We need a twin-arm gantry welding robot system for steelworks that build bridge and ship panels by MAG welding. The buyer is an integrator who fits each system to one customer's hall, and we expect to sell about 20 a year. Panels are up to 6 m wide and 18 m long, with stiffeners up to 1 m high, and they lie on a bed that we supply. Both sides of a stiffener have to be welded at once so the plate doesn't pull. Price it in the middle of the market: solid, but nothing for show.

Each six-axis arm must carry 6 kg on an ISO 9409-1-50-4-M6 tool face and reach at least 1.8 m. Between seams I want at least 9 m/min along the panel and 18 m/min across it. The wire should stay within 0.5 mm of the seam, although tacked panels are often a few millimetres out. It will run two shifts a day in spatter and grinding dust. Wire comes in 250 kg drums, one for each torch.

The tightest halls give us 32 m by 16 m, including everything the arms can sweep, and 7.2 m under the crane. That crane lifts 8 t, and nothing on the truck may be longer than 13.5 m. The supply is three-phase 400 V, 60 kW with both arcs burning. If anything up high needs service, two fitters must be able to get to it with their tools, and the access has to meet ISO 14122. The integrator must also be able to tie the hall's fence gates and light curtains into our stop circuit.

The designer's answer:

**What moves, the panel or the portal**

An 18 m panel pushed through a fixed portal needs its own length on both sides, so at least 36 m. The hall has 32 m. The panel therefore lies still and the portal travels over it, on two 24 m tracks with centres 8.9 m apart. Between its limit switches the portal travels 20.86 m.

Two arms on one girder face would block each other, and each carriage is 1,040 mm wide. I put one on each face. Their base axes are then 2.38 m apart along the track, so each reaches 1.19 m inward to work on the same stiffener from its own side. Cross travel is 7.53 m, and both arm axes cover at least 3.42 m either side of the middle.

The arms also need a lift. With the shoulder at its upper working height of 3.12 m, a fully stretched arm and torch stop at 3.12 − 1.84 − 0.68 = 0.60 m above the floor, while the plate lies at 0.35 m. A fixed mount set lower would reach the plate, but it would lose the same height over tall stiffeners. A column with 1.4 m of working stroke does both. Raised, with the upper arm leaned 45 degrees, the forearm level and the torch plumb, the wire tip is at 1.59 m and a 1 m stiffener on the bed tops out at 1.35 m.

**Keeping a 14 t portal straight**

The portal's travel is itself a welding axis, so I want no wheel play. Each foot stands on four size 45 guide blocks on two rails. An estimated 14 t on eight blocks is 17 kN each on average. The blocks are 2,100 mm apart along the track: a stop at 1 m/s² gives 14 kN × about 3.5 m = 49 kN m, which shifts 23 kN between the front four and the rear four.

Driving one side only would twist the portal. At 0.5 m/s² it takes 7 kN, and 7 × 4.45 m is 31 kN m of yaw. Both feet have a 3 kW servo, a 50:1 gearbox and a pinion on a rack, geared together electronically. Each gives 14.3 N m × 50 / 0.04 m × 0.9 = 16 kN.

The tracks are welded plate boxes in 12 m modules, which fit the truck, joined by dowelled and bolted end flanges. Feet stand 2 m apart at most. Two blocks at midspan put 34 kN on a section of about 5.1 × 10⁸ mm⁴, which sags 0.05 mm.

For the girder I compared an open pair of beams with a closed box. Each arm station weighs about 940 kg and hangs 1.19 m off the girder's centreline, so one alone twists it with 11 kN m. A box 1,800 wide and 450 high turns only about 0.00005 rad under that. With both stations at midspan it sags 18.4 kN × 8.9³ / (48EI) = 0.6 mm, without help from the four knee braces. The top doubles as a service deck.

Tracks, legs and girder are mainly S235 plate, laser cut, welded and stress-relieved. At 20 a year, tooling for special sections would not pay. Rail and rack seats are ground after welding, and each master rail lies against a ground strip. The grinding stock is only 0.5 mm, so the pads must be set on a laser line and the frames straightened first.

**Cross and lift**

Each carriage runs on two size 35 rails 250 mm apart. The station's weight acts 247 mm out from the rails, so the upper two blocks share a pull of about 9 kN, or 13 kN with the arm stretched outward. A 2 kW servo through 20:1 gives 3.8 kN, and 940 kg at 1 m/s² needs about 1 kN.

The column is a 150 × 250 × 10 tube with a 15 mm spine for the rack. Column and arm weigh about 640 kg. With 100 kg of gear they hang with 7.3 kN, against 6.4 × 50 / 0.036 × 0.9 = 8 kN rated and 15 kN at peak. That is under a tenth to spare on estimated masses, so these must be worked out part by part before release, and the lift needs a bigger servo if they grow. The gearboxes hold only with the drives' current capped: peak pinion torques are then 1,280, 330 and 540 N m for travel, cross and lift, against ratings of 1,400, 370 and 800. The drives' full 21 A would overload all three.

**The arm**

I considered a bought arm. Our own lets the wire feeder sit on the elbow and the motor leads run through the hollow links, with free loops at shoulder and elbow, at the price of 40 sets of castings a year. Sand casting suits that number. Base and turret are ductile iron; upper arm, elbow and forearm are A356. The upper arm's casting would weigh about 39 kg in iron instead of 15 and add about 100 N m at the shoulder.

The upper arm is 920 mm. The forearm is 900 mm with a 200 mm offset, and the shoulder stands 160 mm out, which makes 2.0 m to the wrist centre. From estimated link masses, stretched level:

- J1 has no weight to hold. The same masses make 27 × 0.62² + 34 × 1.08² + 11 × 1.56² + 9 × 2.16² = 119 kg m², which its 750 N m speeds up at 6.3 rad/s².
- J2 needs 9.81 × (27 × 0.46 + 34 × 0.92 + 11 × 1.4 + 9 × 2.0) = 756 N m and has 1,030.
- J3 needs under 200 N m and has 360.
- J4 needs about 18 N m with the wrist bent square, the same load that J5 holds, and has 44.
- J5 has 17.5 N m. The wrist's own parts take about 1, so a 6 kg load must sit within 16.5 / 58.9 = 0.28 m of its axis.
- J6 has 11 N m. A load 60 mm off its axis needs 3.5.

J1 to J3 use cycloidal reducers and J4 to J6 strain wave units. Their built-in bearings carry the tilting loads, and the forearm's far cheek has a ball bearing for J5. Covers are sintered PA12, which needs no mould.

**Current, wire and hoses**

Controllers and wire drums ride on a deck extension, so the arm cables and the wire stay out of the long floor chain. The twin welding source stands low on the right leg. A 38 mm welding hose would have to bend at 3.7 diameters in chains of 140 mm radius, so its lines run there singly; the thickest is 18 mm and bends at 7.8. Welding current returns from clamps on the work through a 100 × 20 bar and its own cables, which keeps it out of the guide blocks.

The supply adds up to 70 A for the source, 2 × 6 for the controllers and 6 × 7 for the gantry drives: 124 A, on 50 mm² cores and a 160 A breaker. Whether the cores may carry 160 A, laid close in chain and girder, is still to be calculated.

**Putting it up and looking after it**

The tracks are levelled first and get their racks and rails, then come the bed, the running plates with their drives, the legs, the girder, the braces and the deck equipment. Carriages and columns follow. A shim ground to the measured gap goes behind each lift block, and two jack screws set each pinion's mesh. Two dowels place each arm, and four M16 screws hold it. Lubricators feed the rack meshes and two of each column's lift blocks, all guide blocks are self-lubricating, a ladder leads to a self-closing gate, and the electrical cabinet has a lift-off door.

The ladder on the leg stops short of the hatch behind it, which alone would put the first rung 1.32 m above the floor. A foot with four more rungs brings it down to 0.12 m; it goes on after the hatch cover and comes off again with four M10 screws. The cage on the leg ends 0.41 m below the deck, so an upper part, welded to the girder and its railing, carries it on to the railing's height. Knee rails at 490 mm would leave 550 mm open under the top rail, where 500 is allowed; at 550 mm they leave 490. The extension's end rail lies between the ends of the side rails, because under them it would top out at 1,040 mm instead of 1,100. Toe boards 100 mm high close the extension's edges.

**Check against the brief**

- Panel 6 × 18 m with 1 m stiffeners: met. The bed is 7.2 × 21.8 m, and the tip clears by 240 mm, less the plate's thickness, in the pose above.
- Both sides at once: met, each arm reaches 1.19 m inward and has 2.0 m.
- Reach 1.8 m: met, 2.0 m. Tool face: met, four M6 on a 50 mm circle with a 31.5 mm recess.
- Payload 6 kg: met only with its centre within 0.28 m of J5's axis and 0.18 m of J6's.
- Speeds: met, 10 and 20 m/min.
- 0.5 mm at the seam: to be tested. Each torch has a laser seam sensor to correct for tacking errors.
- Two shifts in dust and spatter: to be tested, once the rated life of guides and gearing has been worked out.
- Hall 32 × 16 m: met, 28.7 × 13.7 m with the arms stretched. Headroom 7.2 m: met, 6.49 m with the column at its upper buffer.
- Crane 8 t: met by estimate; the girder with its rails is about 6 t. Truck 13.5 m: met, 12 m.
- 60 kW: to be tested. Source and controllers take up to 48 + 2 × 3.8 = 56 kVA, and with all six gantry drives at rated current the system would draw 124 A, or 86 kVA, so fast moves have to wait until the arcs are out, which the PLC's program must enforce.
- Wire drums: met, one 250 kg drum for each torch.
- Two fitters at everything up high: missed. The deck carries them to the electrical cabinet, controllers and drums, but the cross drives hang outside the railing, below deck level, and need a separate work platform, as do the torch cleaners 2.1 m up on the legs. That platform must come with each system, on wheels, for two, with steps and railings to ISO 14122; it stands beyond the bed, where each track end brings one of the carriages.
- ISO 14122: missed. The girder's two long sides and its gate end have no toe boards, which also leaves 530 mm open under their knee rails where 500 is allowed, and the way past the electrical cabinet narrows to about 310 mm at a railing post. The ladder's last rung lies 280 mm below the deck, where one has to be level with it, and only 150 mm from the girder's end, where 200 is asked. Between girder and extension the railings leave 160 mm open, where 120 is allowed. The long railings' deck posts stand up to 1.91 m apart and those at the extension's end 1.72 m, beyond the recommended 1.5 m, so both need more posts or a strength calculation. The long sides need toe boards, with the carriages' strikers, lift switch leads and deck stops raised to clear them and a length on each side that lifts out for changing the lift gearbox. The gate end needs them on both sides of the gate. The front cross chain's bow turns 0.9 m short of there, but as drawn it travels as far as the carriage and would run through the board, so the chain's motion has to be worked out first. The cabinet must move until the way past it is as wide as the standard asks. The ladder with its cage must stand 65 mm further out, its rungs spaced evenly up to one level with the deck, and a tread plate must close the gap between that rung and the deck. The extension's first posts, with their rails, must come 50 mm nearer to the girder.
- Hall guards: met. They lie in series with our five stop buttons and the gate switch.
- Mid-market price: not costed; the parts list has to be priced before release.

Two weak spots remain. A frame that is out by more than the 0.5 mm stock won't clean up. The shop has to show on a first 12 m module that it can straighten to that; otherwise plates and pads must be thicker, with more stock. Each column also hangs on one motor brake and one pinion, with a hard stop only at the end of its stroke, so nobody may work under a raised column. Each needs spring-closed clamps on its lift rails that hold 11 kN by themselves whenever the drive is off, half as much again as the 7.3 kN, which rests on estimated masses. Such clamps open with air, which so far reaches only the torch cleaners, so a hose and a valve for each column have to be worked out with them.

Not yet in the model that follows:

- The rail clamps, and the girder's toe boards with any added railing posts and the new places of cabinet, ladder and extension posts: both hold up its release.
- The wheeled platform: it may follow, but must be there when the first system is handed over.

design.py (build123d, millimetres) builds the pieces and their assembly, and ends with product, the parts list, where each made piece names the folder of its shop programs. Its other words: bodies: what moves as one, the first standing still; joins: how the copies of a body hold; joints: a tree, each at 0 in the pose drawn; stops: copies that meet at the end of a range; couples: gears, screws, belts and cables; cables: drawn only; order: each copy with the way it comes from, and how far; show: about six seconds of the product at work; stands: false if it is held, hung or bolted down; mounted: what a wall, door or bench holds; carries: the load of its use; yearly: how many are made in a year; spec: the ratings, loads, sizes and flows of such a product; drives: what moves each axis; tools: tool points with their payload. Part 1 of 6:

FILE: design.py
"""Twin-arm gantry welding robot: a travelling portal with two carriages, two lift columns and two inverted six-axis arms."""

import math
from bisect import bisect
from collections import defaultdict, namedtuple
from functools import cache
from itertools import accumulate

from build123d import *


SKIM = 0.4  # ground off the plates that lie on guide blocks
# The frames are welded, stress-relieved and straightened, and their pads set on a laser line; then the seats of rails and racks, and
# the datum strip of each master rail, are ground on the weldment. So are both ends of the legs, parallel and as a pair, and their
# seats under the girder. A planer would take 3 to 5; the wheel takes 0.5
SINK, SEAT_PLAY, DATUM_W, DATUM_H = 0.5, 4, 10, 5
# Cut edges that a hand meets: small pieces are tumbled; on large ones the outline and all openings of a hand's size are broken.
# Sawn ends and the plates' corners are dressed by hand with the welds, before painting
EDGE_BREAK, HAND_HOLE = 0.4, 105

# Tracks and bed
SPAN = 8900
TRACK_START, MODULE_L, MODULES = -7000, 12000, 2
TRACK_W, RAIL_Z, TRACK_TOP_T, TRACK_BASE_T, TRACK_WEB_T = 440, 350, 25, 20, 12
TRACK_H = RAIL_Z + SINK
TRACK_L = MODULES * MODULE_L
TRACK_MID = TRACK_START + TRACK_L / 2
LEVEL_W, LEVEL_L, LEVEL_T, ANCHOR_X = 600, 200, 20, 262
TRACK_WEB_H = TRACK_H - TRACK_TOP_T - TRACK_BASE_T - LEVEL_T
RIB_PITCH, RIBS, RIB_W = 2000, 6, 420
SLOT_PLAY = 1.2  # takes hot-rolled plate at its thickest
SPLICE_T, SPLICE_X, END_FOOT_INSET, SEAT_INSET = 20, 182, 110, 150
TRACK_DATUM_L = (MODULE_L - SEAT_INSET) / 2 - 5
TRAVEL_GAUGE, TRAVEL_RAIL_L, TRACK_STOP_INSET = 280, 23500, 70
BED_L, BED_W, BED_H, BED_FLANGE_T, BED_WEB_T = 7200, 200, 350, 12, 8
BED_START, BED_PITCH, BED_BEAMS = -6000, 2700, 9
WORK_L, WORK_W, WORK_H, WORK_T, CLEAT_PITCH = 9600, 250, 250, 12, 2700
WORK_AT = [(-1850, -2250), (-450, 9400)]
BED_MID = BED_START + (BED_BEAMS - 1) / 2 * BED_PITCH
RETURN_BAR_W, RETURN_BAR_T, RETURN_BAR_L = 100, 20, BED_MID - BED_START + BED_W / 2
RETURN_LUGS_Y, WORK_LUGS_Y, PALM_T, BARREL_X, BARREL_Z, WORK_CLAMP_TAIL = (500, 560, 620), (2490, 2550), 4, 55, 11, (10, 0, -45)

# Legs
RUNNER_L, RUNNER_W, RUNNER_T, WHEELBASE = 2640, 560, 30 - SKIM, 2100
FOOT_Z, SOLE_T = RAIL_Z + 70 + RUNNER_T, 20 - SINK
FOOT_L, TOE_Z, ANKLE_Z = 2600, 700, 1130
LEG_W, LEG_L, LEG_T, LEG_BEND_R, LAND = 440, 1100, 10, 20, 10
LEG_HOLE_D, LEG_HOLES_Z, SHIN_HOLE_D, SHIN_HOLE_Z = 180, (1750, 3530), 110, 1310
LEG_DIAPHRAGMS_Z, DIAPHRAGM_T = (1200, 2100, 3000), 8
HATCH_L, HATCH_H, HATCH_Z, HATCH_LAP = 440, 320, 760, 30
CAP_W, CAP_L, CAP_T = 760, 1400, 30 - SINK
BRACE, BRACE_WALL, BRACE_RUN, BRACE_Y = 200, 8, 1150, 390
BRACE_PLATE_L, BRACE_PLATE_W, BRACE_PLATE_T = 360, 300, 25

# Girder and deck
GIRDER_L, GIRDER_W, GIRDER_H, GIRDER_Z = 9700, 1800, 450, 4150
DECK_Z = GIRDER_Z + GIRDER_H
DECK_T, BELLY_T, WEB_T, END_T = 10, 10, 15, 20
WEB_H, WEB_L = GIRDER_H - DECK_T - BELLY_T, GIRDER_L - 2 * END_T
DIAPHRAGM_PITCH, DIAPHRAGMS, STIFFENER_H, STIFFENER_Y = 940, 10, 80, 560
NOTCH_PLAY = 0.4  # round a stiffener
BELLY_HOLE_D, BELLY_HOLES_X, BELLY_HOLE_Y = 150, (-2700, -850, 850, 2700), 320
CABLE_HOLE_D = 160
CROSS_GAUGE, CROSS_RAIL_L, CROSS_RACK_L, CROSS_RACK_X = 250, 9500, 9000, 60
PAD_W, RACK_PAD_W, PAD_T = 60, 40, 15 - SINK
CROSS_DATUM_L = CROSS_RAIL_L / 2 - 5
EXTENSION_L, EXTENSION_TIP = 1400, 80
TUBE, TUBE_WALL, RAILING_H, KNEE_H, RAILING_Y = 40, 2.5, 1100, 550, 860
TOE_BOARD_H, TOE_BOARD_T = 100, 6
POST_FOOT_L, POST_FOOT_W, POST_FOOT_T = 70, 60, 6
POST_PITCH, GATE_X, CORNER_X, EXTENSION_POST_X = 950, 4560, 4760, 110
STAYS_X, STAY_REACH = (-2450, -750, 950, 2650), 480
EXTENSION_RAIL_L = EXTENSION_L - EXTENSION_POST_X
LADDER_X, LADDER_W, LADDER_Z, LADDER_L, RUNG_PITCH, RUNGS, RUNG_D = 5000, 560, 1150, 3040, 300, 10, 25
LADDER_FOOT_Z, FOOT_RUNGS, LADDER_PAD_L, LADDER_PAD_T, LADDER_SCREW_PITCH = 80, 4, 100, 10, 68
CAGE_DEPTH, CAGE_CORNER, HOOP_Z, HOOP_PITCH, FLAT_W, FLAT_T = 700, 200, 2500, 835, 40, 5
STAND_OFFS_Z = (1190, 2440, 3900)
UPPER_HOOPS_Z = (-360, KNEE_H, RAILING_H - TUBE / 2)  # from the deck
STEP_Z, STEP_REACH, STEP_R = LADDER_Z + (LADDER_L + (RUNGS + 1) * RUNG_PITCH) / 2, LADDER_X - GIRDER_L / 2, 50
GATE_POST_Y, GATE_OFFSET, GATE_LOW, GATE_BOLTS_Z, GATE_SWITCH_L = (LADDER_W + TUBE) / 2, 30, 440, 750, 140
DECK_BUTTONS_X, DECK_BUTTON_Z, BUTTON_PAD_T = (-3 * POST_PITCH, POST_PITCH, GATE_X), 800, 6
PLATFORM_W, PLATFORM_L, PLATFORM_Z, PLATFORM_T, PLATFORM_LIP, PLATFORM_RAIL_H = 430, 1000, 1100, 10, 120, 970
CABINET_W, CABINET_D, CABINET_H, CABINET_T, CABINET_X, CABINET_RETURN = 900, 400, 1100, 2, 1340, 40
CABINET_Y, GRIP_X, GRIP_L = -130, 330, 120
CABINET_PLATE_T, LUG_T, CLINCH_D, PLATFORM_EDGE, VENT_D, BUSH_D = 5, 3, 6.4, 30, 6.5, 46
MOUNTING_BACK, FAN_W, FAN_HOLE, FAN_AT, STUD_AT, COUPLING_L = 30, 255, 212, (0, -370), (330, -420), 15
CONTROLLER, WELDER, WELDER_X, DRUM_D, DRUM_H = (600, 450, 900), (300, 680, 800), 215, 500, 1000
AISLE, ASSIST = 700, (120, 70, 110)
BUTTON_Z, BUTTON_HOLES, SUPPLY_Y, SUPPLY_Z = 1550, 96, 400, 720
SHELF_W, SHELF_D, SHELF_H, SHELF_T, SHELF_Z = 360, 160, 180, 4, 2140

# Carriage and column: x along the girder, h up from the girder's middle, u out from its face
CARRIAGE_U, CARRIAGE_T = PAD_T + 55, 25 - SKIM
CARRIAGE_LEFT, CARRIAGE_RIGHT, CARRIAGE_LOW, CARRIAGE_TOP, WING_H, SHOULDER_H = -580, 460, -215, 585, 200, 275
CARRIAGE_FRONT = CARRIAGE_U + CARRIAGE_T
CROSS_BLOCK_X, CROSS_DRIVE_X, LIFT_DRIVE_H = 310, 345, 425
LIFT_BLOCKS_H = (-135, 505)
COLUMN_W, COLUMN_D, COLUMN_WALL, COLUMN_L, COLUMN_FOOT = 150, 250, 10, 2760, -855
SPINE_W, SPINE_T, SPINE_U = 270, 15, CARRIAGE_U + 80 - SINK
COLUMN_U = SPINE_U + SPINE_T + COLUMN_D / 2
LIFT_PAD_T, LIFT_RAIL_L, LIFT_RAIL_H, LIFT_RAIL_U = 10 - SINK, 2500, 625, COLUMN_U + 40
SHIM_T = 3 - SKIM
CHEEK_X, CHEEK_W, CHEEK_D, CHEEK_T, CARRIAGE_NECK = COLUMN_W / 2 + LIFT_PAD_T + 55 + SHIM_T - SKIM, 85, 300, 15, 255
TAB_W, TAB_T, TAB_H, GREASE_LINES_H = 60, 6, 390, (225, 575)
LIFT_RACK_L, LIFT_RACK_H = 2500, 625
LIFT_DOWN, LIFT_UP, LIFT_STOP_X, LIFT_STOP_H = 1300, 200, -80, 185
MOUNT_W, MOUNT_TAIL, MOUNT_T, GUSSET_W, GUSSET_H, GUSSET_T = 400, 265, 30 - SINK, 70, 195, 10
BOX_X, BOX_W, BOX_D, BOX_H, BOX_T, BOX_LOW = -445, 290, 235, 495, 3, -735
BOX_SLOT = 50
DUCT_H, DUCT_D, DUCT_WALL, DUCT_AT, DUCT_U = 200, 100, 5, -540, COLUMN_U - 40
DRIVER_X, DRIVER_T, DRIVER_W, STRIKER_T, STRIKER_LOW, STRIKER_U = -155, 10, 100, 25, 280, -125
FACE_STOP_X, FACE_STOP_H, DECK_STOP_X, DECK_STOP_U = 4680, 45, -3700, -90
SWITCH_AT, LIFT_SWITCH_AT, TRAVEL_SWITCH_AT = (-255, 45), (112, 265), (70, 250)
CAM_L, CAM_W, CAM_H, SWITCH_GAP = 100, 20, 40, 3
LUBRICATOR_AT = (350, 235)
TRAVEL_LUBRICATOR_AT, GREASE_HOLE_AT = (0, -310), (-60, -165)
CHAIN_H, CHAIN_W, LIFT_CHAIN_W, CHAIN_R, TRAVEL_CHAIN_R, CHAIN_PITCH, CHAIN_END = 60, 200, 250, 140, 175, 100, 70
TROUGH_W, TROUGH_H, GLIDE_TROUGH_H, TROUGH_T, TROUGH_L = 230, 40, 130, 4, 2200
CROSS_CHAIN_U, CROSS_CHAIN_FIX, CROSS_CHAIN_RUN = -250, 200, 4080
LIFT_CHAIN_FIX, LIFT_CHAIN_END, LIFT_CHAIN_RUN, CHAIN_PAD_T = 0, -400, 1930, 10
TRAVEL_CHAIN_X, TRAVEL_CHAIN_END, TRAVEL_CHAIN_FIX, TRAVEL_CHAIN_RUN = 440, 1100, 6100, 10800
BOX_U = CARRIAGE_FRONT + CHAIN_PAD_T + CHAIN_H + 2 * CHAIN_R + BOX_T

# Arm, standing upright with the forearm along x
SHOULDER_X, SHOULDER_Z, UPPER_ARM, ELBOW_RISE, FOREARM, WRIST, TORCH = 160, 520, 920, 200, 900, 110, 570
DRAFT, STOCK, PRESS, BEARING_FIT, BOND_GAP, SEAL_SQUEEZE = 2, 3, 0.08, 0.01, 0.03, 0.12
BASE_W, BASE_FOOT_T, BASE_HOLES, BASE_D, BASE_H, BASE_WALL, BASE_DECK_Z = 396, 25, 340, 420, 175, 15, 150
PIN_SLOT_PLAY, PIN_SLOT_DEPTH = 2, 17  # one dowel places the base; the other stands in a slot and only clocks it
PANEL_X, PANEL_W, PANEL_H, PANEL_Z, PANEL_T, WINDOW_W, WINDOW_H = -250, 260, 120, 85, 4, 200, 84
TURRET_Z, SKIRT_Z, TURRET_RIM_Z, TURRET_CROWN_Z, GEAR_ROOM_Z = 220, 180, 280, 300, 278
J1_MOTOR_X, J1_MOTOR_Z, CENTRE_GEAR_D, CABLE_TUBE_D, CABLE_TUBE_BORE = -100, 305, 160, 56, 46
PINION_BORE, PINION_DEPTH = 46, 62
# height, back and front, the two sides, fullness
NECK_ROWS = [(268, 36, 184, -112, 128, 2.6), (330, 42, 198, -100, 112, 3), (410, 44, 245, -96, 56, 3.6), (470, 46, 264, -96, 21, 4), (520, 48, 272, -96, 20, 4)]
NECK_ROOM_ROWS = [(250, 148, 184, -45, 45, 2.6), (275, 144, 180, -52, 52, 2.6), (298, 80, 178, -76, 86, 2.8), (320, 62, 182, -84, 94, 3),
                  (350, 58, 192, -84, 84, 3), (410, 58, 228, -84, 40, 3.6), (465, 60, 248, -84, 8, 4)]
J2_BARREL_D, J2_MOTOR_Y, J2_SEAT_Y, J2_RIM_Y = 264, 30, -71, -110
J3_BARREL_D, J3_MOTOR_Y, J3_SEAT_Y, J3_RIM_Y, J3_COVER_Y, J3_COVER_L = 190, 0, -85, -115, 60, 120
HUB_RECESS, HUB_FLOOR, ARM_WALL = 5, 20, 8
PRESSURE_RING_T, PORT_M, PORT_THREAD, J1_PORT_Z = 8, 8, 10, 290
# Mastering: a gauge pin passes through both links of J1, J2, J3 or J5 at zero; at J4 and J6 a pin in each link meets the other
ZERO_D, ZERO_DEPTH, J1_ZERO, J2_ZERO, J3_ZERO, J4_ZERO, J5_ZERO, J6_ZERO = 5, 8, (0, 170), (0, 121), (0, -86.5), (78, 5), 33, (32, 32)
Hub = namedtuple("Hub", "z d inner outer mouth circle")
SHOULDER_HUB, ELBOW_HUB = Hub(0, 190, 120, 234, 146, 168), Hub(UPPER_ARM, 144, 125, 234, 108, 126)
ARM_CABLE_D, ARM_CABLE_Y, ARM_CABLE_Z = 36, (-159, -150.5), (280, 660)
# along the arm, inner and outer side, back and front, fullness
UPPER_ARM_ROWS = [(-125, 128, 205, -125, 125, 4), (20, 128, 214, -124, 124, 4), (140, 142, 252, -100, 100, 3.5), (280, 160, 288, -80, 80, 3.5),
                  (600, 156, 275, -66, 66, 3.5), (790, 142, 250, -76, 76, 3.5), (900, 133, 226, -92, 92, 4), (1012, 133, 216, -92, 92, 4)]
ELBOW_BACK, J4_SEAT_X, ELBOW_NOSE, J4_MOTOR_Z = -100, 130, 158, 127.5
# along the forearm, bottom and top, the two sides, fullness
ELBOW_ROWS = [(-103, 66, 300, -86, 86, 4), (0, 50, 314, -97, 97, 4), (70, 84, 302, -93, 93, 3), (125, 113, 287, -86, 86, 2), (161, 116, 284, -84, 84, 2)]
ELBOW_ROOM_ROWS = [(-104, 88, 280, -62, 62, 4), (-80, 88, 281, -63, 63, 4), (-30, 88, 298, -83, 83, 4), (40, 90, 296, -83, 83, 3.6), (110, 130, 270, -68, 68, 2.2)]
ELBOW_PLATE_W, ELBOW_PLATE_T, ELBOW_PLATE_TOP, ELBOW_PLATE_LOW, FEEDER_Z = 170, 12, 298, -400, -270
HARNESS_HOLE_D, HARNESS_HOLE_Z, WRIST_PLUG_L, WRIST_SOCKET_L = 24, 258, 40, 10
J4_PLATE_T, J4_TAKE_UP, BELT_COVER_H = 6, 4, 55
SLEEVE_X, SLEEVE_L, SLEEVE_D, SLEEVE_BORE, SLEEVE_FLANGE_D, SLEEVE_FLANGE_T, SPIGOT_D, SPIGOT_L = 161, 200, 78, 60, 120, 14, 70, 3
ROOT_X = SLEEVE_X + SLEEVE_L
FORK_R, FORK_SIDE, FORK_SLOT, FORK_ROOT, J5_SEAT_Y, J5_MOTOR_X, FORK_WINDOW = 58, 60, 43, 780, 52, 700, 56
# along the forearm, the two sides, bottom and top, fullness
FOREARM_ROWS = [(358, -60, 60, -60, 60, 2), (385, -59, 59, -59, 59, 2), (460, -48, 48, -48, 48, 2.2), (540, -52, 52, -50, 50, 2.6), (640, -74, 74, -58, 58, 4),
                (800, -76, 76, -58, 58, 4.5), (958, -76, 76, -58, 58, 4.5)]
FOREARM_ROOM_ROWS = [(350, -31, 31, -31, 31, 2), (380, -32, 32, -32, 32, 2), (420, -42, 42, -42, 42, 2), (470, -40, 40, -40, 40, 2.2), (540, -43, 43, -42, 42, 2.6),
                     (640, -48, 48, -48, 48, 4), (768, -48, 48, -48, 48, 4)]
COVER_FROM, COVER_TO, COVER_W, COVER_H, COVER_WALL = 620, 950, 98, 32, 3
WRIST_W, WRIST_TAIL, WRIST_NECK, WRIST_BORE, J6_MOTOR_X, J6_SEAT_X, WRIST_CAP_L = 80, -30, 40, 58, 50, 72, 24
LEAD_WAY_D, LEAD_WAY_L, LEAD_WAY_AT = 22, 50, (-23, 23)
TRUNNION_D, TRUNNION_BORE, TRUNNION_L, TRUNNION_STEP = 33, 24, 29, FORK_SIDE - WRIST_W / 2
DRIVE_TUBE_D, DRIVE_TUBE_STOCK, DRIVE_TUBE_BORE, DRIVE_TUBE_X, DRIVE_TUBE_L = 25, 28, 18, -130, 270
DRIVE_KEY_L, DRIVE_KEY_Z, INPUT_HUB_D, INPUT_SEAT_D, INPUT_COVER_T = 12, 10, 35, 47, 12
GUARD_D, GUARD_WALL, GUARD_L, GUARD_DISC_D, GUARD_DISC_T, GUARD_DISC_BORE = 16, 1, 310, 62, 12, 16.1
J5_CAP_FLOOR, J5_CAP_RIM, J5_CAP_H, J5_CAP_HUB, J5_CAP_BORE = 6.2, 9, 12, 30, 14
TOOL_D, TOOL_CIRCLE, TOOL_RECESS, TOOL_RECESS_L = 63, 50, 31.5, 11  # ISO 9409-1-50-4-M6; the screw heads leave 7 of the recess free
TOOL_FLANGE_T, WRIST_RECESS, WRIST_GRIP, CLAMP_W = 18, 2, 8, 28
MOUNT_D, MOUNT_L, HOLDER_T, TORCH_D, TORCH_OFFSET, NECK_ANGLE = 70, 75, 20, 38, 58, 22
INSULATOR_D, INSULATOR_BORE, INSULATOR_COLLAR = 44, TORCH_D + 0.1, 3
SENSOR_W, SENSOR_L, SENSOR_D, SENSOR_X, SENSOR_Z = 140, 80, 50, 290, -50
BOARD_W, BOARD_H, BOARD_T, SPACER_L = 180, 60, 1.6, 50

POSES = {"front": (1000, -20, (-7, 0, 5, 0, -95, 0)), "rear": (-1760, 30, (-4, 58, -61, 0, -35, 0))}
RANGES = ((-170, 170), (-100, 157), (-90, 80), (-155, 155), (-134, 137), (-220, 220))

Servo = namedtuple("Servo", "name rating size flange pilot circle m shaft reach stator brake encoder grams")
S180 = Servo("Servo 180", "3 kW 14.3 Nm 400 V 7 A", 180, 18, 114.3, 200, 12, 35, 65, 170, 55, 35, 22000)
S130 = Servo("Servo 130", "2 kW 6.4 Nm 400 V 5 A", 130, 12, 110, 145, 8, 22, 55, 115, 45, 30, 9000)
S130L = S130._replace(name="Servo 130L", rating="2.5 kW 8 Nm 400 V 6 A", stator=135, grams=10500)
S80 = Servo("Servo 80", "1 kW 3.2 Nm 400 V 3 A", 80, 8, 70, 90, 6, 19, 35, 95, 32, 23, 3600)
S60 = Servo("Servo 60", "400 W 1.27 Nm 230 V 2.8 A", 60, 7, 50, 70, 5, 14, 30, 70, 32, 22, 1700)
S40 = Servo("Servo 40", "100 W 0.32 Nm 230 V 1 A", 40, 5, 30, 46, 4, 8, 22, 50, 25, 17, 650)
# flange: across the rack, along it, and its thickness; bolts: their distances across and along; jacks: that of the two jack screws; turn: how the motor is clocked
Gearbox = namedtuple("Gearbox", "rating ratio servo d length pilot flange bolts m jacks shaft reach module pinion face rack grams turn")
G190 = Gearbox("1400 Nm", 50, S180, 190, 170, 130, (200, 290, 25), (130, 240), 20, 160, 40, 98, 4, 80, 39, 35, 29000, 0)
G160 = Gearbox("800 Nm, 18 kN radial", 50, S130, 160, 170, 130, (170, 250, 20), (110, 210), 16, 120, 40, 78, 3, 72, 29, 26, 20000, 90)
G120 = Gearbox("370 Nm", 20, S130, 115, 140, 80, (120, 200, 20), (80, 170), 12, 170, 32, 78, 3, 60, 29, 26, 10000, 270)
MESH_PLAY, JACK_M, JACK_L, JACK_Z, JACK_GAP, JACK_LUG_W, JACK_LUG_T = 2, 12, 45, 14, 10, 30, 20
RACK_PITCH = 125
# The gearboxes' input hubs and the pinions slide onto keyed shafts and are clamped there, so no bearing takes a press's force
COLLAR_WALL, COLLAR_L, COLLAR_SLIT, COLLAR_ROOM = 10, 15, 2, 5
COLLAR_M, COLLAR_SCREW_L, COLLAR_SCREW_OUT, COLLAR_GRIP = 6, 16, 5, 7
SUN_INSET, KEY_HOLE_D, PINION_HUB_L = 15, 12, 26
Reducer = namedtuple("Reducer", "name sold d pilot back flange length circle screws m hub hub_circle hub_screws hub_m bore grams")
R1 = Reducer("J1 reducer", "hollow cycloidal reducer RV-100C 147:1", 250, 210, 22, 22, 50, 232, 8, 10, 176, 140, 6, 12, 60, 19500)
R2 = Reducer("J2 reducer", "cycloidal reducer RV-125N 161:1", 221, 186, 26, 20, 54, 204, 16, 10, 160, 110, 12, 12, 42, 13900)
R3 = Reducer("J3 reducer", "cycloidal reducer RV-42N 141:1", 159, 136, 20, 16, 45, 148, 16, 6, 112, 80, 9, 10, 36, 6300)
R4 = Reducer("J4 reducer", "sealed hollow-shaft strain wave reducer size 32 50:1", 142, 118, 12, 12, 34, 130, 6, 5, 108, 94, 6, 5, 60, 3100)
R5 = Reducer("Wrist reducer", "strain wave reducer size 17 50:1", 79, 60, 6, 8, 22, 70, 4, 4, 50, 24, 8, 4, 36, 600)
Guide = namedtuple("Guide", "name rail_w rail_h pitch m seat block_w block_l height holes block_m block_thread kg_m block_grams")
HG35, HG45 = Guide("HG35", 34, 29, 80, 8, 17, 70, 112, 55, 50, 8, 12, 6.3, 1450), Guide("HG45", 45, 38, 105, 12, 21, 86, 140, 70, 60, 10, 17, 10.4, 2730)
Stop = namedtuple("Stop", "w h at m d length")
TRACK_STOP, CROSS_STOP, LIFT_STOP = Stop(100, 140, 85, 16, 80, 80), Stop(60, 115, 82, 10, 40, 30), Stop(50, 50, 27.5, 10, 40, 30)
Bearing = namedtuple("Bearing", "name bore d width race")
B688, B6805, B6807 = Bearing("688", 8, 16, 5, 2.6), Bearing("6805", 25, 37, 7, 3.8), Bearing("6807", 35, 47, 7, 3.8)
Pin = namedtuple("Pin", "d length")
TOOL_PIN, BASE_PIN, SPLICE_PIN = Pin(6, 12), Pin(12, 30), Pin(16, 40)
Pulley = namedtuple("Pulley", "teeth pitch bore")
J4_PULLEYS, J5_PULLEYS = (Pulley(24, 5, S60.shaft), Pulley(24, 5, DRIVE_TUBE_D)), (Pulley(20, 3, S40.shaft), Pulley(32, 3, S40.shaft))
PULLEY_W, BELT_W, BELT_T, J4_PULLEY_X, J5_PULLEY_Y = 14, 9, 2, -113, 73
SET_SCREW_L = 3  # it ends under the roots of the teeth
KEYS = {8: (3, 3), 14: (5, 5), 19: (6, 6), 22: (6, 6), 25: (5, 3), 32: (10, 8), 35: (10, 8), 40: (12, 8)}  # DIN 6885; the low form on the drive tube
FINE_M, NUT_T = 18, 4  # M18 x 1, on switches and panel fittings
PITCH = {3: 0.5, 4: 0.7, 5: 0.8, 6: 1, 8: 1.25, 10: 1.5, 12: 1.75, 16: 2, FINE_M: 1, 20: 2.5}
CLEAR = {3: 3.4, 4: 4.5, 5: 5.5, 6: 6.6, 8: 9, 10: 11, 12: 13.5, 16: 18, 20: 22}
HEAD = {3: 5.5, 4: 7, 5: 8.5, 6: 10, 8: 13, 10: 16, 12: 18, 16: 24, 20: 30}
X, Y, Z = Vector(1, 0, 0), Vector(0, 1, 0), Vector(0, 0, 1)
CENTRE = [(0, 0)]


# ---------------------------------------------------------------- patterns

def spaced(count, pitch):
    return [(k - (count - 1) / 2) * pitch for k in range(count)]


def grid(dx, dy, about=CENTRE, nx=2, ny=2):
    return [(x + a, y + b) for x, y in about for a in spaced(nx, dx) for b in spaced(ny, dy)]


def ring(count, d, about=(0, 0)):
    """A bolt circle, turned by half a step."""
    return [(about[0] + d / 2 * math.cos(a), about[1] + d / 2 * math.sin(a)) for a in (math.pi * (2 * k + 1) / count for k in range(count))]


def hole_row(length, pitch=RACK_PITCH):
    """The fixing holes of a rail or a rack."""
    return [(x, 0) for x in spaced(round(length / pitch), pitch)]


def some(row, count):
    """Every hole of a row takes a screw; only so many are drawn."""
    return [row[round(k * (len(row) - 1) / (count - 1))] for k in range(count)]


def rail_screws(guide, length):
    return some(hole_row(length, guide.pitch), {TRAVEL_RAIL_L: 12, CROSS_RAIL_L: 6, LIFT_RAIL_L: 9}[length])


def rack_screws(length):
    return some(hole_row(length), {TRAVEL_RAIL_L: 12, CROSS_RACK_L: 6, LIFT_RACK_L: 20}[length])


def rack_line(box):
    """From a pinion's axis to the middle of its rack."""
    return (box.pinion + box.rack) / 2


TRACK_FEET = spaced(RIBS, RIB_PITCH) + spaced(2, MODULE_L - 2 * END_FOOT_INSET)
SPLICE_BOLTS, SPLICE_PINS = grid(2 * SPLICE_X, 180), grid(2 * SPLICE_X, 0, ny=1)
GATE_BOLTS, PAD_SCREWS = grid(0, 100, nx=1), grid(BUTTON_HOLES, 0, ny=1)
TRAVEL_BLOCKS = grid(TRAVEL_GAUGE, WHEELBASE)
SOLE_BOLTS = grid(RUNNER_W - 56, 800, ny=4)
CAP_BOLTS = grid(CAP_W - 160, 400, ny=4)
BRACE_BOLTS = grid(BRACE_PLATE_L - 100, BRACE_PLATE_W - 48)
HATCH_SCREWS = grid(HATCH_L + HATCH_LAP, HATCH_H - 80)
SHELF_SCREWS = grid(SHELF_W - 80, 0, ny=1)
EXTENSION_BOLTS = grid(750, 300, nx=3)
CROSS_BLOCKS = grid(2 * CROSS_BLOCK_X, CROSS_GAUGE)
CHEEK_BOLTS_H, CHEEK_BOLT_X = (-180, 50, 320, 550), 50
LUG_PITCH = 120
CHAIN_SCREWS, LUG_SCREWS = grid(0, LUG_PITCH, nx=1), grid(LUG_PITCH, 0, ny=1)
HOSE_HOLES = grid(190, 0, ny=1)
DOOR_SCREWS = grid(CABINET_W - CABINET_RETURN, CABINET_H - 200)
GRIPS_AT, GRIP_SCREWS = grid(2 * GRIP_X, 0, ny=1), grid(2 * GRIP_X, GRIP_L)
CABINET_BOLTS = grid(CABINET_W - 120, CABINET_D - 120)
FAN_SCREWS = grid(FAN_W - 30, FAN_W - 30)
DRIVES_AT, SWITCHGEAR_AT = [(x, 260) for x in spaced(6, 125)], [(x, -200) for x in spaced(5, 150)] + [(x, 20) for x in spaced(2, 400)]
RESISTORS_AT = [(x, 460) for x in spaced(2, 400)]  # above the drives, where the air leaves
CONTROLLERS_AT, DRUMS_AT = [(430, y) for y in spaced(2, AISLE + CONTROLLER[1])], [(1040, y) for y in spaced(2, 1120)]
BASE_BOLTS, BASE_PINS, BASE_DRAINS = grid(BASE_HOLES, BASE_HOLES), grid(0, 360, [(135, 0)], nx=1), ring(4, 260)
J1_PORTS, J2_PORTS, J3_PORTS = (grid(0, apart, nx=1) for apart in (170, 156, 102))  # outlet and inlet of each grease room
PANEL_SCREWS, SOCKET_SCREWS, BOARD_SCREWS = grid(PANEL_W - 30, PANEL_H - 20), grid(103, 32), grid(BOARD_W / 2 - 5, BOARD_H - 10, nx=3)
BOARD_PLUGS, BOARD_INLETS = [(x, 8 - BOARD_H / 2) for x in spaced(6, 25)], [(-72, 20), (-40, 22), (-4, 13)]
CELL_AT, CELL_PEGS = (25, 16), [(2.75, 6), (49.23, -6)]  # Keystone 2460 holder
J3_COVER_SCREWS = ring(4, 166)
ELBOW_PLATE_SCREWS = grid(148, 90, [(0, 184)])
BELT_COVER_SCREWS = grid(84, 0, [(0, 164)], ny=1)
FEEDER_SCREWS = grid(110, 200, [(0, FEEDER_Z)])
MOTOR_PLATE_SCREWS, J4_PLATE_SCREWS = grid(80, 0, ny=1), grid(72, 0, ny=1)
FORK_COVER_SCREWS = [(636, 0), (830, 38), (830, -38)]
WRIST_CAP_SCREWS = [(28, 28), (-28, -28)]
TOOL_SCREWS = [(way * TOOL_CIRCLE / 2, 0) for way in (1, -1)] + [(0, way * TOOL_CIRCLE / 2) for way in (1, -1)]
HOLDER_SCREWS = grid(44, 0, ny=1)
SENSOR_SCREWS = grid(44, 0, ny=1)


# ---------------------------------------------------------------- features

def facing(way, x=0, y=0, z=0):
    """The plane through a point that looks along an axis."""
    return Plane((x, y, z), x_dir=Y if abs(way.X) else X, z_dir=way)


def holes(d, spots=CENTRE):
    """Round holes in the sketch that is being drawn."""
    with Locations(*spots):
        Circle(d / 2, mode=Mode.SUBTRACT)


def boss(d, start, end, spots=CENTRE, on=Plane.XY, mode=Mode.ADD, taper=0):
    with BuildSketch(on.offset(start)) as sketch:
        with Locations(*spots):
            Circle(d / 2)
    extrude(sketch.sketch, amount=end - start, dir=on.z_dir, taper=taper, mode=mode)


def bore(d, start, end, spots=CENTRE, on=Plane.XY, taper=0):
    boss(d, start, end, spots, on, Mode.SUBTRACT, taper)


def block(w, h, start, end, spots=CENTRE, on=Plane.XY, r=0, mode=Mode.ADD, taper=0):
    with BuildSketch(on.offset(start)) as sketch:
        with Locations(*spots):
            RectangleRounded(w, h, r) if r else Rectangle(w, h)
    extrude(sketch.sketch, amount=end - start, dir=on.z_dir, taper=taper, mode=mode)


def pocket(w, h, start, end, spots=CENTRE, on=Plane.XY, r=0, taper=0):
    block(w, h, start, end, spots, on, r, Mode.SUBTRACT, taper)


def tapped(m, depth, spots, on=Plane.XY):
    """Blind threads into a face, drilled three pitches deeper."""
    bore(m, 0, -depth, spots, on)
    bore(tap_drill(m), -depth, -depth - 3 * PITCH[m], spots, on)


def reamed(d, depth, spots, on=Plane.XY):
    """Pin holes H7 into a face, drilled a little deeper."""
    bore(d, 0, -depth, spots, on)
    bore(d - 0.2, -depth, -depth - 1, spots, on)


def grease_ports(depth, spots, on):
    bore(PORT_M, 0, -PORT_THREAD, spots, on)
    bore(tap_drill(PORT_M), 0, -depth, spots, on)


def tap_drill(m):
    return round(m - PITCH[m] + 0.001, 1)


def threads(m, depth, spots, on=Plane.XY, male=False):
    """The threads of a bought piece, from a face inward."""
    return [{"male": male, "d": m, "pitch": PITCH[m], "from": list(on.from_local_coords((x, y, 0))), "to": list(on.from_local_coords((x, y, -depth)))} for x, y in spots]


def turned(profile, on=Plane.XY, mode=Mode.ADD):
    """Revolves a profile of (diameter, height) about the plane's normal."""
    with BuildSketch(Plane(on.origin, x_dir=on.x_dir, z_dir=-on.y_dir)) as sketch:
        Polygon(*[(d / 2, z) for d, z in profile], align=None)
    revolve(sketch.sketch, Axis(on.origin, on.z_dir), mode=mode)


def seat(d, depth, on, lead=0.5):
    """A fitting bore into a face, with its lead-in."""
    turned([(0, 0), (d + 2 * lead, 0), (d, -lead), (d, -depth), (0, -depth)], on, Mode.SUBTRACT)


def key(shaft, start, end, mode=Mode.ADD):
    """A parallel key on a shaft along z, or its keyway."""
    width, height = KEYS[shaft]
    block(height, width, start, end, [(shaft / 2 - height / 10, 0)], mode=mode)


def keyed_bore(shaft, start, end):
    bore(shaft, start, end)
    key(shaft, start, end, Mode.SUBTRACT)


def collar_seat(shaft, start):
    """Where the screw bears in a clamping hub that begins at start."""
    return facing(-Y, -shaft / 2 - COLLAR_SCREW_OUT, -COLLAR_GRIP, start + COLLAR_L / 2)


def slit_collar(shaft, start):
    """Slits a hub's end opposite its keyway, frees the two jaws from the rest, and drills them for the screw."""
    r, end, on = shaft / 2 + COLLAR_WALL, start + COLLAR_L, collar_seat(shaft, start)
    pocket(2 * r, COLLAR_SLIT, start, end, [(-r, 0)])
    pocket(2 * r, 3 * r, end, end + COLLAR_SLIT, [(-r, 0)])
    bore(HEAD[COLLAR_M] + 0.5, 0, r, on=on)
    bore(CLEAR[COLLAR_M], 0, -COLLAR_GRIP, on=on)
    bore(COLLAR_M, -COLLAR_GRIP, -COLLAR_GRIP - r, on=on)


def collar_thread(shaft, start):
    return threads(COLLAR_M, 2 * COLLAR_M, CENTRE, collar_seat(shaft, start).offset(-COLLAR_GRIP - COLLAR_SLIT / 2))


def handled(face):
    """A face's outline and its large openings."""
    return [wire for wire in face.wires() if max(wire.bounding_box().size) > HAND_HOLE]


def break_edges(plate, size=EDGE_BREAK):
    """Breaks the cut edges round a piece's top and bottom faces."""
    chamfer([edge for face in plate.faces().filter_by(Axis.Z) for wire in handled(face) for edge in wire.edges()], size)


def break_lips(tray):
    """Breaks the cut edges along both lips of a folded U."""
    chamfer(tray.edges().filter_by(Axis.Z).group_by(Axis.Y)[-1], EDGE_BREAK)


def box_section(w, h, wall, length):
    """Cold-formed hollow section along z."""
    with BuildSketch() as sketch:
        RectangleRounded(w, h, 2 * wall)
        RectangleRounded(w - 2 * wall, h - 2 * wall, wall, mode=Mode.SUBTRACT)
    extrude(sketch.sketch, amount=length)


Fold = namedtuple("Fold", "corners t r width")


def fold_side(fold, inset):
    """The corners of a folded sheet's section, inset from its outside, which lies to the right as the corners run."""
    points = [Vector(*p) for p in fold.corners]
    normals = [Z.cross((b - a).normalized()) for a, b in zip(points, points[1:])]
    return [p + (a + b) * (inset / (1 + a.dot(b))) for p, a, b in zip(points, normals[:1] + normals, normals + normals[-1:])]


def folded(fold):
    """Sheet with parallel bends, all to the left, along z."""
    outside, inside = fold_side(fold, 0), fold_side(fold, fold.t)
    with BuildSketch() as sketch:
        with BuildLine():
            FilletPolyline(*outside, radius=fold.r + fold.t)
            FilletPolyline(*inside, radius=fold.r)
            Line(outside[0], inside[0])
            Line(outside[-1], inside[-1])
        make_face()
    extrude(sketch.sketch, amount=fold.width, dir=Z)


def channel(w, h, t, length):
    """A folded U, open toward +y."""
    return Fold([(-w / 2, h), (-w / 2, 0), (w / 2, 0), (w / 2, h)], t, 1.5 * t, length)


def section(x, y0, y1, z0, z1, n):
    """A casting's outline across x: n is 2 for an ellipse and 6 for nearly square. Both halves lean in from z = 0 by the draft."""
    y, half, edges = (y0 + y1) / 2, (y1 - y0) / 2, []
    for high in (z1, z0):
        lean = math.tan(math.radians(DRAFT)) * abs(high)
        turns = [k * math.pi / 400 for k in range(401)]
        rise = [abs(math.sin(t)) ** (2 / n) if 0 < k < 400 else 0 for k, t in enumerate(turns)]
        fine = [Vector(x, y + (half - lean * r) * math.copysign(abs(math.cos(t)) ** (2 / n), math.cos(t)), high * r) for t, r in zip(turns, rise)]
        run = [0, *accumulate((b - a).length for a, b in zip(fine, fine[1:]))]
        spots = [(bisect(run, s) - 1, s) for s in (run[-1] * k / 12 for k in range(1, 12))]
        points = [fine[0], *(fine[i] + (fine[i + 1] - fine[i]) * ((s - run[i]) / (run[i + 1] - run[i])) for i, s in spots), fine[-1]]
        ways = [Vector(0, -lean, way * high).normalized() * (run[-1] / 12) for way in (1, -1)]
        edges.append(Edge.make_spline(points, ways, parameters=list(range(13)), scale=False))
    return Wire(edges)


def even(rows, count=20):
    """Rows at even steps, on curves that pass through the given ones and never overshoot them."""
    steps = [b[0] - a[0] for a, b in zip(rows, rows[1:])]
    rates = [[(v - u) / h for u, v in zip(a, b)] for a, b, h in zip(rows, rows[1:], steps)]
    slopes = [rates[0], *([2 * p * q / (p + q) if p * q > 0 else 0 for p, q in zip(a, b)] for a, b in zip(rates, rates[1:])), rates[-1]]
    for i in range(count):
        s, k = i * sum(steps) / (count - 1), 0
        while k < len(steps) - 1 and s > steps[k]:
            s, k = s - steps[k], k + 1
        t, h = s / steps[k], steps[k]
        yield [(1 + 2 * t) * (1 - t) ** 2 * a + t * (1 - t) ** 2 * h * p + t * t * (3 - 2 * t) * b + t * t * (t - 1) * h * q for a, b, p, q in zip(rows[k], rows[k + 1], slopes[k], slopes[k + 1])]


def sculpt(rows, on=Plane.XY, mode=Mode.ADD):
    """Lofts a cast body through its rows, along the plane's x."""
    add(Solid.make_loft([on * section(*row) for row in even(rows)]), mode=mode)


# ---------------------------------------------------------------- list of pieces

STEEL, SHEET, BAR, IRON, CAST_ALU, ALU = "mild steel S235", "steel DC01", "steel C45", "ductile iron", "aluminium A356", "aluminium 6061-T6"
BLUE, NAVY, ORANGE, YELLOW, DARK, BEIGE = "#123c8c paint", "#141c38 paint", "#e8821c paint", "#d6981e paint", "#332f30 paint", "#c4bca4 paint"
BLACK, BRIGHT = "black plastic", "steel"
PIECES = {}


def made(name, material, finish, **more):
    PIECES[name] = {"folder": name.lower().replace(" ", "_"), "material": material, "finish": finish, **more}


def bought(name, sold_as, finish=None, material=None, grams=None, **more):
    given = {"bought": sold_as, "finish": finish, "material": material, "grams": grams and round(grams), **more}
    PIECES[name] = {word: value for word, value in given.items() if value}


# ---------------------------------------------------------------- screws, servos, reducers and guides

def make_cap_screw(m, length):
    with BuildPart() as screw:
        turned([(0, -length), (m - 1, -length), (m, 0.5 - length), (m, 0), (HEAD[m], 0), (HEAD[m], m), (0, m)])
        with BuildSketch(Plane.XY.offset(m)):
            RegularPolygon(0.4 * m, 6, major_radius=False)
        extrude(amount=-0.55 * m, mode=Mode.SUBTRACT)
    return screw.part


def make_hex_bolt(m, length):
    with BuildPart() as bolt:
        turned([(0, -length), (m - 1.2, -length), (m, 0.6 - length), (m, 0), (0, 0)])
        with BuildSketch():
            RegularPolygon(HEAD[m] / 2, 6, major_radius=False)
        extrude(amount=0.625 * m)
    return bolt.part


def make_nut(m, across, height):
    with BuildPart() as nut:
        with BuildSketch():
            RegularPolygon(across / 2, 6, major_radius=False)
            holes(m)
        extrude(amount=height)
    return nut.part


# hole, clear bore, length in the hole
GROMMETS = {"Harness grommet": (HARNESS_HOLE_D, 17, 12), "Arm grommet": (ARM_CABLE_D, 28, 12), "Hose grommet": (BUSH_D, 39, 8), "Shin grommet": (SHIN_HOLE_D, 102, 10),
            "Deck grommet": (CABLE_HOLE_D, 152, 15), "Leg grommet": (LEG_HOLE_D, 172, 10), "Blind grommet": (KEY_HOLE_D, 0, 8)}


def make_grommet(hole, clear, length):
    """It is pushed in along -z, and its wall is squeezed by a tenth or more."""
    with BuildPart() as grommet:
        turned([(clear, 3), (hole + 10, 3), (hole + 10, 0), (hole + 1, 0), (hole + 1, -length), (clear, -length)])
    return grommet.part


for name, (hole, *_) in GROMMETS.items():
    bought(name, f"push-in rubber grommet for a {hole} hole", "black rubber", "rubber EPDM")
bought("Lock nut", "thin nut M18 x 1", "nickel", "brass", threads=threads(FINE_M, NUT_T, CENTRE, Plane.XY.offset(NUT_T)))


def servo_shell(s, start, end):
    """The octagonal frame, relieved at the corners for the flange screws."""
    across = s.circle - HEAD[s.m] - 3
    with BuildSketch(Plane.XY.offset(start)) as sketch:
        Rectangle(s.size, s.size)
        Rectangle(across, across, rotation=45, mode=Mode.INTERSECT)
    extrude(sketch.sketch, amount=end - start)


def servo_plug(s, part):
    """The middle of the mouth of the power or the encoder plug."""
    return Vector(0, 0.66 * s.size, -s.stator + 0.2 * s.size) if part == "power" else Vector(0, 0.55 * s.size, -s.stator - s.brake - s.encoder / 2)


def make_servo_stator(s):
    plug = servo_plug(s, "power")
    with BuildPart() as stator:
        block(s.size, s.size, 0, -s.flange, r=s.size / 20)
        servo_shell(s, -s.flange, -s.stator)
        boss(s.pilot - 0.02, 0, s.flange / 2.5)
        block(0.3 * s.size, 0.25 * s.size, 0, -0.2 * s.size, on=facing(Y, *plug))
        bore(0.5 * s.size + 1, -s.flange - 3, -s.stator + 5)
        bore(s.shaft + 0.06, s.flange, -s.stator)
        bore(CLEAR[s.m], 0, -s.flange, ring(4, s.circle))
    return stator.part


def make_servo_rotor(s):
    with BuildPart() as rotor:
        boss(s.shaft, s.reach, -s.stator - s.brake - s.encoder / 2)
        boss(0.5 * s.size, -s.flange - 3.1, -s.stator + 5.1)  # magnet pack
        boss(0.6 * s.size, -s.stator - 5, -s.stator - 8)  # brake disc
        key(s.shaft, s.reach / 2, s.reach)
    return rotor.part


def make_servo_brake(s):
    with BuildPart() as brake:
        servo_shell(s, -s.stator, -s.stator - s.brake)
        bore(0.6 * s.size + 1, -s.stator - 4.8, -s.stator - 8.2)
        bore(s.shaft + 1, -s.stator, -s.stator - s.brake)
    return brake.part


def make_servo_encoder(s):
    back = -s.stator - s.brake
    with BuildPart() as encoder:
        boss(0.8 * s.size, back, back - s.encoder)
        chamfer(encoder.edges().sort_by(Axis.Z)[0], s.size / 25)
        block(0.25 * s.size, 0.6 * s.encoder, 0, -0.2 * s.size, on=facing(Y, *servo_plug(s, "encoder")))
        bore(s.shaft + 1, back, back - s.encoder / 2 - 1)
    return encoder.part


for s in (S180, S130, S130L, S80, S60, S40):
    for part, share, finish in (("stator", 0.55, "black paint"), ("rotor", 0.25, BRIGHT), ("brake", 0.16, "black paint"), ("encoder", 0.04, BLACK)):
        bought(f"{s.name} {part}", f"AC servo motor {s.rating} with 24 V brake and absolute encoder", finish, "steel", s.grams * share)


def race(r):
    """Bore, outside and the two faces of a reducer's output bearing."""
    depth = (r.pilot - r.hub) / 2
    return r.hub - depth, r.hub + depth, 1, r.flange - 1


def make_reducer_case(r):
    inner, outer, low, high = race(r)
    with BuildPart() as case:
        boss(r.pilot - 0.02, -r.back, r.length - 6)
        boss(r.d, 0, r.flange)
        bore(r.hub + 1, -r.back, r.length)
        bore(outer, low, high)
        bore(outer, r.length - 10, r.length - 6)
        bore(CLEAR[r.m], 0, r.flange, ring(r.screws, r.circle))
        if r is R4:  # the cover round the hollow input shaft
            turned([(INPUT_SEAT_D, -r.back), (r.pilot - 1, -r.back), (r.pilot - 1, -r.back - INPUT_COVER_T), (INPUT_SEAT_D, -r.back - INPUT_COVER_T)])
    return case.part


def make_j4_input_bearing():
    inner, top = INPUT_HUB_D + 0.06, -R4.back
    with BuildPart() as bearing:
        turned([(inner, top), (INPUT_SEAT_D, top), (INPUT_SEAT_D, top - 7), (inner, top - 7)])
    return bearing.part


def make_j4_input_seal():
    lip, end = INPUT_HUB_D - SEAL_SQUEEZE * (INPUT_SEAT_D - INPUT_HUB_D), -R4.back - INPUT_COVER_T
    with BuildPart() as seal:
        turned([(lip, end + 4), (INPUT_SEAT_D, end + 4), (INPUT_SEAT_D, end), (INPUT_HUB_D + 2, end), (lip, end + 2)])
    return seal.part


def make_reducer_bearing(r):
    inner, outer, low, high = race(r)
    with BuildPart() as bearing:
        turned([(inner, low), (outer, low), (outer, high), (inner, high)])
    return bearing.part


def make_reducer_seal(r):
    outer, top = race(r)[1], r.length - 6
    lip = r.hub - SEAL_SQUEEZE * (outer - r.hub)
    with BuildPart() as seal:
        turned([(lip, top - 4), (outer, top - 4), (outer, top), (r.hub + 2, top), (lip, top - 2)])
    return seal.part


def make_reducer_output(r):
    inner, outer, low, high = race(r)
    with BuildPart() as output:
        boss(r.hub - 0.02, 1 - r.back, r.length)
        turned([(inner - 0.06, low - 0.03), (outer, low - 0.03), (outer, high + 0.03), (inner - 0.06, high + 0.03)], mode=Mode.SUBTRACT)
        bore(r.bore, -r.back, r.length if r in (R1, R4) else r.flange + 1)
        bore(r.bore + 4, 2, r.flange - 2)
        bore(r.hub_m, r.length, r.length - 2.5 * r.hub_m, ring(r.hub_screws, r.hub_circle))
        if r is R5:  # seat for the input shaft's inner bearing
            bore(B688.d + BOND_GAP, r.flange, r.flange + 1 + B688.width)
            bore(B688.d - 3, r.flange, r.flange + 2 + B688.width)
    return output.part


for r in (R1, R2, R3, R4, R5):
    bought(f"{r.name} case", r.sold, "blackened steel", "steel", 0.35 * r.grams)
    bought(f"{r.name} bearing", r.sold, BRIGHT, "steel")
    bought(f"{r.name} seal", r.sold, "black rubber", "rubber NBR", 0.003 * r.grams)
    bought(f"{r.name} output", r.sold, BRIGHT, "steel", 0.5 * r.grams, threads=threads(r.hub_m, 2.5 * r.hub_m, ring(r.hub_screws, r.hub_circle), Plane.XY.offset(r.length)))
bought(f"{R4.name} input bearing", R4.sold, BRIGHT, "steel")
bought(f"{R4.name} input seal", R4.sold, "black rubber", "rubber NBR", 4)


def make_centre_gear():
    with BuildPart() as gear:
        boss(CENTRE_GEAR_D - 0.5, -R1.back - 2, -R1.back - 20)
        boss(R1.bore - 0.06, -R1.back - 2, R1.flange)
        boss(R1.bore + 3.9, 2.05, R1.flange - 2.05)
        bore(CABLE_TUBE_D + 1, -R1.back - 20, R1.flange)
    return gear.part


J1_SET_SCREW = facing(-X, -S130.shaft / 2, 0, 25)


def make_j1_pinion():
    with BuildPart() as pinion:
        boss(-2 * J1_MOTOR_X - CENTRE_GEAR_D - 0.5, 15, S130.reach + 5)
        keyed_bore(S130.shaft, 15, S130.reach)
        bore(3, -1, S130.shaft, on=J1_SET_SCREW)
    return pinion.part


def make_input_gear(r, s, gap):
    """The sun shaft or wave generator that sits on a motor whose flange is gap behind the reducer's."""
    with BuildPart() as gear:
        boss(s.shaft + 12, s.reach / 3 - gap, 0)
        boss(r.bore - 0.1, 2 - r.back, r.flange)
        keyed_bore(s.shaft, -gap, s.reach - gap)
    return gear.part


def make_j4_wave_generator():
    with BuildPart() as generator:
        boss(R4.bore - 0.1, 2 - R4.back, R4.flange + 4)
        boss(INPUT_HUB_D, -R4.back - INPUT_COVER_T, 0)
        bore(DRIVE_TUBE_D, -R4.back - INPUT_COVER_T, DRIVE_TUBE_X + DRIVE_TUBE_L - J4_SEAT_X)
        bore(DRIVE_TUBE_BORE + 2, -R4.back, R4.length)
    return generator.part


def make_j5_wave_generator():
    end = J5_SEAT_Y + R5.flange - J5_PULLEY_Y - PULLEY_W
    with BuildPart() as generator:
        boss(R5.bore - 0.1, 2 - R5.back, R5.flange)
        boss(B688.bore + 2, R5.flange + 1, -J5_CAP_FLOOR)  # shoulders for its two bearings
        boss(B688.bore, R5.flange + 1 + B688.width, end)
        round_key(B688.bore, J5_KEYSEAT, Mode.SUBTRACT)
    return generator.part


for name, r in (("Centre gear", R1), ("J2 input gear", R2), ("J3 input gear", R3), ("J4 wave generator", R4), ("J5 wave generator", R5), ("J6 wave generator", R5)):
    bought(name, r.sold, BRIGHT, "steel")
bought("J1 pinion", R1.sold, BRIGHT, "steel", threads=threads(3, 8, CENTRE, J1_SET_SCREW.offset(8)))


def make_inner_ring(b):
    with BuildPart() as inner:
        turned([(b.bore, 0), (b.bore + b.race, 0), (b.bore + b.race, b.width), (b.bore, b.width)])
    return inner.part


def make_outer_ring(b):
    lip, land = b.bore + b.race + 0.06, b.d - b.race
    with BuildPart() as outer:
        turned([(lip, 0.3), (land, 0.3), (land, 0), (b.d, 0), (b.d, b.width), (land, b.width), (land, b.width - 0.3), (lip, b.width - 0.3)])
    return outer.part


for part in ("inner", "outer"):
    bought(f"Bearing 688 {part} ring", "BEARING 688")
    bought(f"Bearing 6805 {part} ring", "BEARING 6805")
    bought(f"Bearing 6807 {part} ring", "sealed ball bearing 6807 35 x 47 x 7", BRIGHT, "steel", 14)


def pitch_d(pulley):
    return round(pulley.teeth * pulley.pitch / math.pi, 1)


def set_screw_seat(pulley):
    """Where a pulley's set screw bears on the shaft."""
    return facing(-X, -pulley.bore / 2, 0, PULLEY_W / 2)

def make_pulley(pulley):
    d = pitch_d(pulley)
    with BuildPart() as wheel:
        turned([(0, 0), (d + 5, 0), (d + 5, 2), (d, 2), (d, PULLEY_W - 2), (d + 5, PULLEY_W - 2), (d + 5, PULLEY_W), (0, PULLEY_W)])
        keyed_bore(pulley.bore, 0, PULLEY_W)
        bore(3, 0, d, on=set_screw_seat(pulley).offset(-1))
    return wheel.part


def make_set_screw():
    with BuildPart() as screw:
        turned([(0, -SET_SCREW_L), (2.3, -SET_SCREW_L), (3, 0.35 - SET_SCREW_L), (3, 0), (0, 0)])
        with BuildSketch():
            RegularPolygon(0.75, 6, major_radius=False)
        extrude(amount=-1.2, mode=Mode.SUBTRACT)
    return screw.part


def keyseat_floor(shaft, z):
    """Where a loose key lies in a shaft along z; the plane's x runs along the shaft."""
    return Plane((shaft / 2 - 0.6 * KEYS[shaft][1], 0, z), x_dir=Z, z_dir=X)


def round_key(shaft, on=Plane.XY, mode=Mode.ADD):
    """A key with round ends, or its keyseat."""
    width, height = KEYS[shaft]
    with BuildSketch(on) as sketch:
        SlotOverall(DRIVE_KEY_L, width)
    extrude(sketch.sketch, amount=height, dir=on.z_dir, mode=mode)


def make_key(shaft):
    with BuildPart() as feather:
        round_key(shaft)
    return feather.part


J4_KEYSEAT, J5_KEYSEAT = keyseat_floor(DRIVE_TUBE_D, DRIVE_KEY_Z), keyseat_floor(B688.bore, J5_SEAT_Y + R5.flange - J5_PULLEY_Y - PULLEY_W / 2)


def make_belt(pulleys, centres):
    """From the motor's pulley at the origin along x; the teeth are left off."""
    a, b = (pitch_d(p) / 2 for p in pulleys)
    sine = (a - b) / centres
    cosine = math.sqrt(1 - sine * sine)
    with BuildPart() as belt:
        with BuildSketch(Plane.XY.offset((PULLEY_W - BELT_W) / 2)):
            for grow, mode in ((BELT_T, Mode.ADD), (0, Mode.SUBTRACT)):
                p, q = a + grow, b + grow
                with BuildLine():
                    near = ThreePointArc((p * sine, p * cosine), (-p, 0), (p * sine, -p * cosine))
                    far = ThreePointArc((centres + q * sine, -q * cosine), (centres + q, 0), (centres + q * sine, q * cosine))
                    Line(near @ 1, far @ 0)
                    Line(far @ 1, near @ 0)
                make_face(mode=mode)
        extrude(amount=BELT_W)
    return belt.part


for name, p in zip(("J4 motor pulley", "J4 drive pulley", "J5 motor pulley", "J5 drive pulley"), J4_PULLEYS + J5_PULLEYS):
    bought(name, f"timing pulley HTD {p.pitch}M {p.teeth} teeth, bore {p.bore}", "aluminium", "aluminium", threads=threads(3, 5.4, CENTRE, set_screw_seat(p).offset(5.4)))
bought("Set screw", f"ISO4026 M3x{SET_SCREW_L}", "blackened steel")
bought("J4 key", f"parallel key DIN 6885-3 A 5 x 3 x {DRIVE_KEY_L}", BRIGHT, "steel")
bought("J5 key", f"parallel key DIN 6885 A 3 x 3 x {DRIVE_KEY_L}", BRIGHT, "steel")
bought("J4 belt", "timing belt HTD 265-5M-9", "black rubber", "rubber")
bought("J5 belt", "timing belt HTD 477-3M-9", "black rubber", "rubber")


def input_collar(box):
    """The shaft in a gearbox's input hub, and where that hub begins."""
    return box.servo.shaft, SUN_INSET - box.length


def pinion_collar(box):
    """The shaft in a pinion's hub, and where that hub begins."""
    return box.shaft, box.reach - box.face - PINION_HUB_L


def key_hole(box):
    """The mouth of the hole through which the input hub's screw is tightened."""
    mouth = collar_seat(*input_collar(box)).offset(box.servo.size / 2 - COLLAR_GRIP)
    return Plane(Rot(0, 0, box.turn) * mouth.location)


def make_gearbox_case(box):
    """Its flange is screwed down from the motor's side, and slides along x to set the mesh."""
    s, (w, length, t), (shaft, start) = box.servo, box.flange, input_collar(box)
    with BuildPart() as case:
        boss(box.pilot - 0.02, 0, 5)
        with BuildSketch():
            RectangleRounded(w, length, 5)
            with Locations(*grid(*box.bolts)):
                SlotOverall(CLEAR[box.m] + 2 * MESH_PLAY, CLEAR[box.m], mode=Mode.SUBTRACT)
        extrude(amount=-t)
        boss(box.d, 0, 40 - box.length)
        block(s.size, s.size, 40 - box.length, -box.length, r=s.size / 20)
        bore(box.shaft + 0.06, 5, -10)
        bore(0.7 * box.d, -10, s.reach + 10 - box.length)
        bore(shaft + 2 * COLLAR_WALL + 0.06, s.reach + 10 - box.length, -box.length)
        bore(shaft + 2 * (COLLAR_WALL + COLLAR_ROOM), start + COLLAR_L + COLLAR_SLIT, -box.length)
        bore(KEY_HOLE_D, 0, -s.size / 2, on=key_hole(box))
        seat(s.pilot, s.flange / 2, facing(-Z, z=-box.length))
        bore(s.m, -box.length, 2.5 * s.m - box.length, ring(4, s.circle))
    return case.part


def make_gearbox_carrier(box):
    with BuildPart() as carrier:
        boss(box.shaft, box.reach, -11)
        boss(0.7 * box.d - 0.1, -10.1, box.servo.reach + 10.1 - box.length)
        bore(20.1, -30, -box.length)
        key(*pinion_collar(box), box.reach)
    return carrier.part


def make_gearbox_sun(box):
    s, (shaft, start) = box.servo, input_collar(box)
    with BuildPart() as sun:
        boss(shaft + 2 * COLLAR_WALL, start, s.reach + 9 - box.length)
        boss(20, s.reach - box.length, -31)
        seat(shaft, s.reach - SUN_INSET, facing(-Z, z=start))
        key(shaft, start, s.reach - box.length, Mode.SUBTRACT)
        slit_collar(shaft, start)
    return sun.part


def make_pinion(box):
    """Clamped onto the gearbox's keyed shaft; it is drawn to its pitch circle."""
    shaft, start = pinion_collar(box)
    with BuildPart() as pinion:
        boss(box.pinion, box.reach - box.face, box.reach)
        chamfer(pinion.edges().filter_by(GeomType.CIRCLE), 1)
        boss(shaft + 2 * COLLAR_WALL, start, box.reach)
        seat(shaft, box.reach - start, facing(-Z, z=start))
        key(shaft, start, box.reach, Mode.SUBTRACT)
        slit_collar(shaft, start)
    return pinion.part


def make_rack(box, length):
    """Butt-jointed sections, drawn as one bar to just under the pitch line."""
    m = box.servo.m
    with BuildPart() as rack:
        block(length, box.rack - 1, 0, box.face)
        with Locations((0, 0, box.face)), Locations(*rack_screws(length)):
            CounterBoreHole(CLEAR[m] / 2, HEAD[m] / 2 + 1, m + 1)
    return rack.part


def rail_section(guide, play=0):
    w, h = guide.rail_w / 2 + play, guide.rail_h
    half = [(w, 0), (w, 0.3 * h), (w - 0.17 * h, 0.45 * h), (w - 0.17 * h, 0.6 * h), (w, 0.75 * h), (w, 0.9 * h), (w - 0.1 * h, h + play)]
    return half + [(-y, z) for y, z in reversed(half)]


def make_rail(guide, length):
    screws = rail_screws(guide, length)
    with BuildPart() as rail:
        with BuildSketch(Plane.YZ):
            Polygon(*rail_section(guide), align=None)
        extrude(amount=length / 2, both=True)
        with Locations((0, 0, guide.rail_h)), Locations(*screws):
            CounterBoreHole(CLEAR[guide.m] / 2, HEAD[guide.m] / 2 + 0.5, guide.rail_h - guide.seat)
        if length == CROSS_RAIL_L:
            caps = [spot for spot in hole_row(length, guide.pitch) if spot not in screws]
            bore(HEAD[guide.m] + 1, guide.rail_h, guide.rail_h - 0.3, caps)
    return rail.part
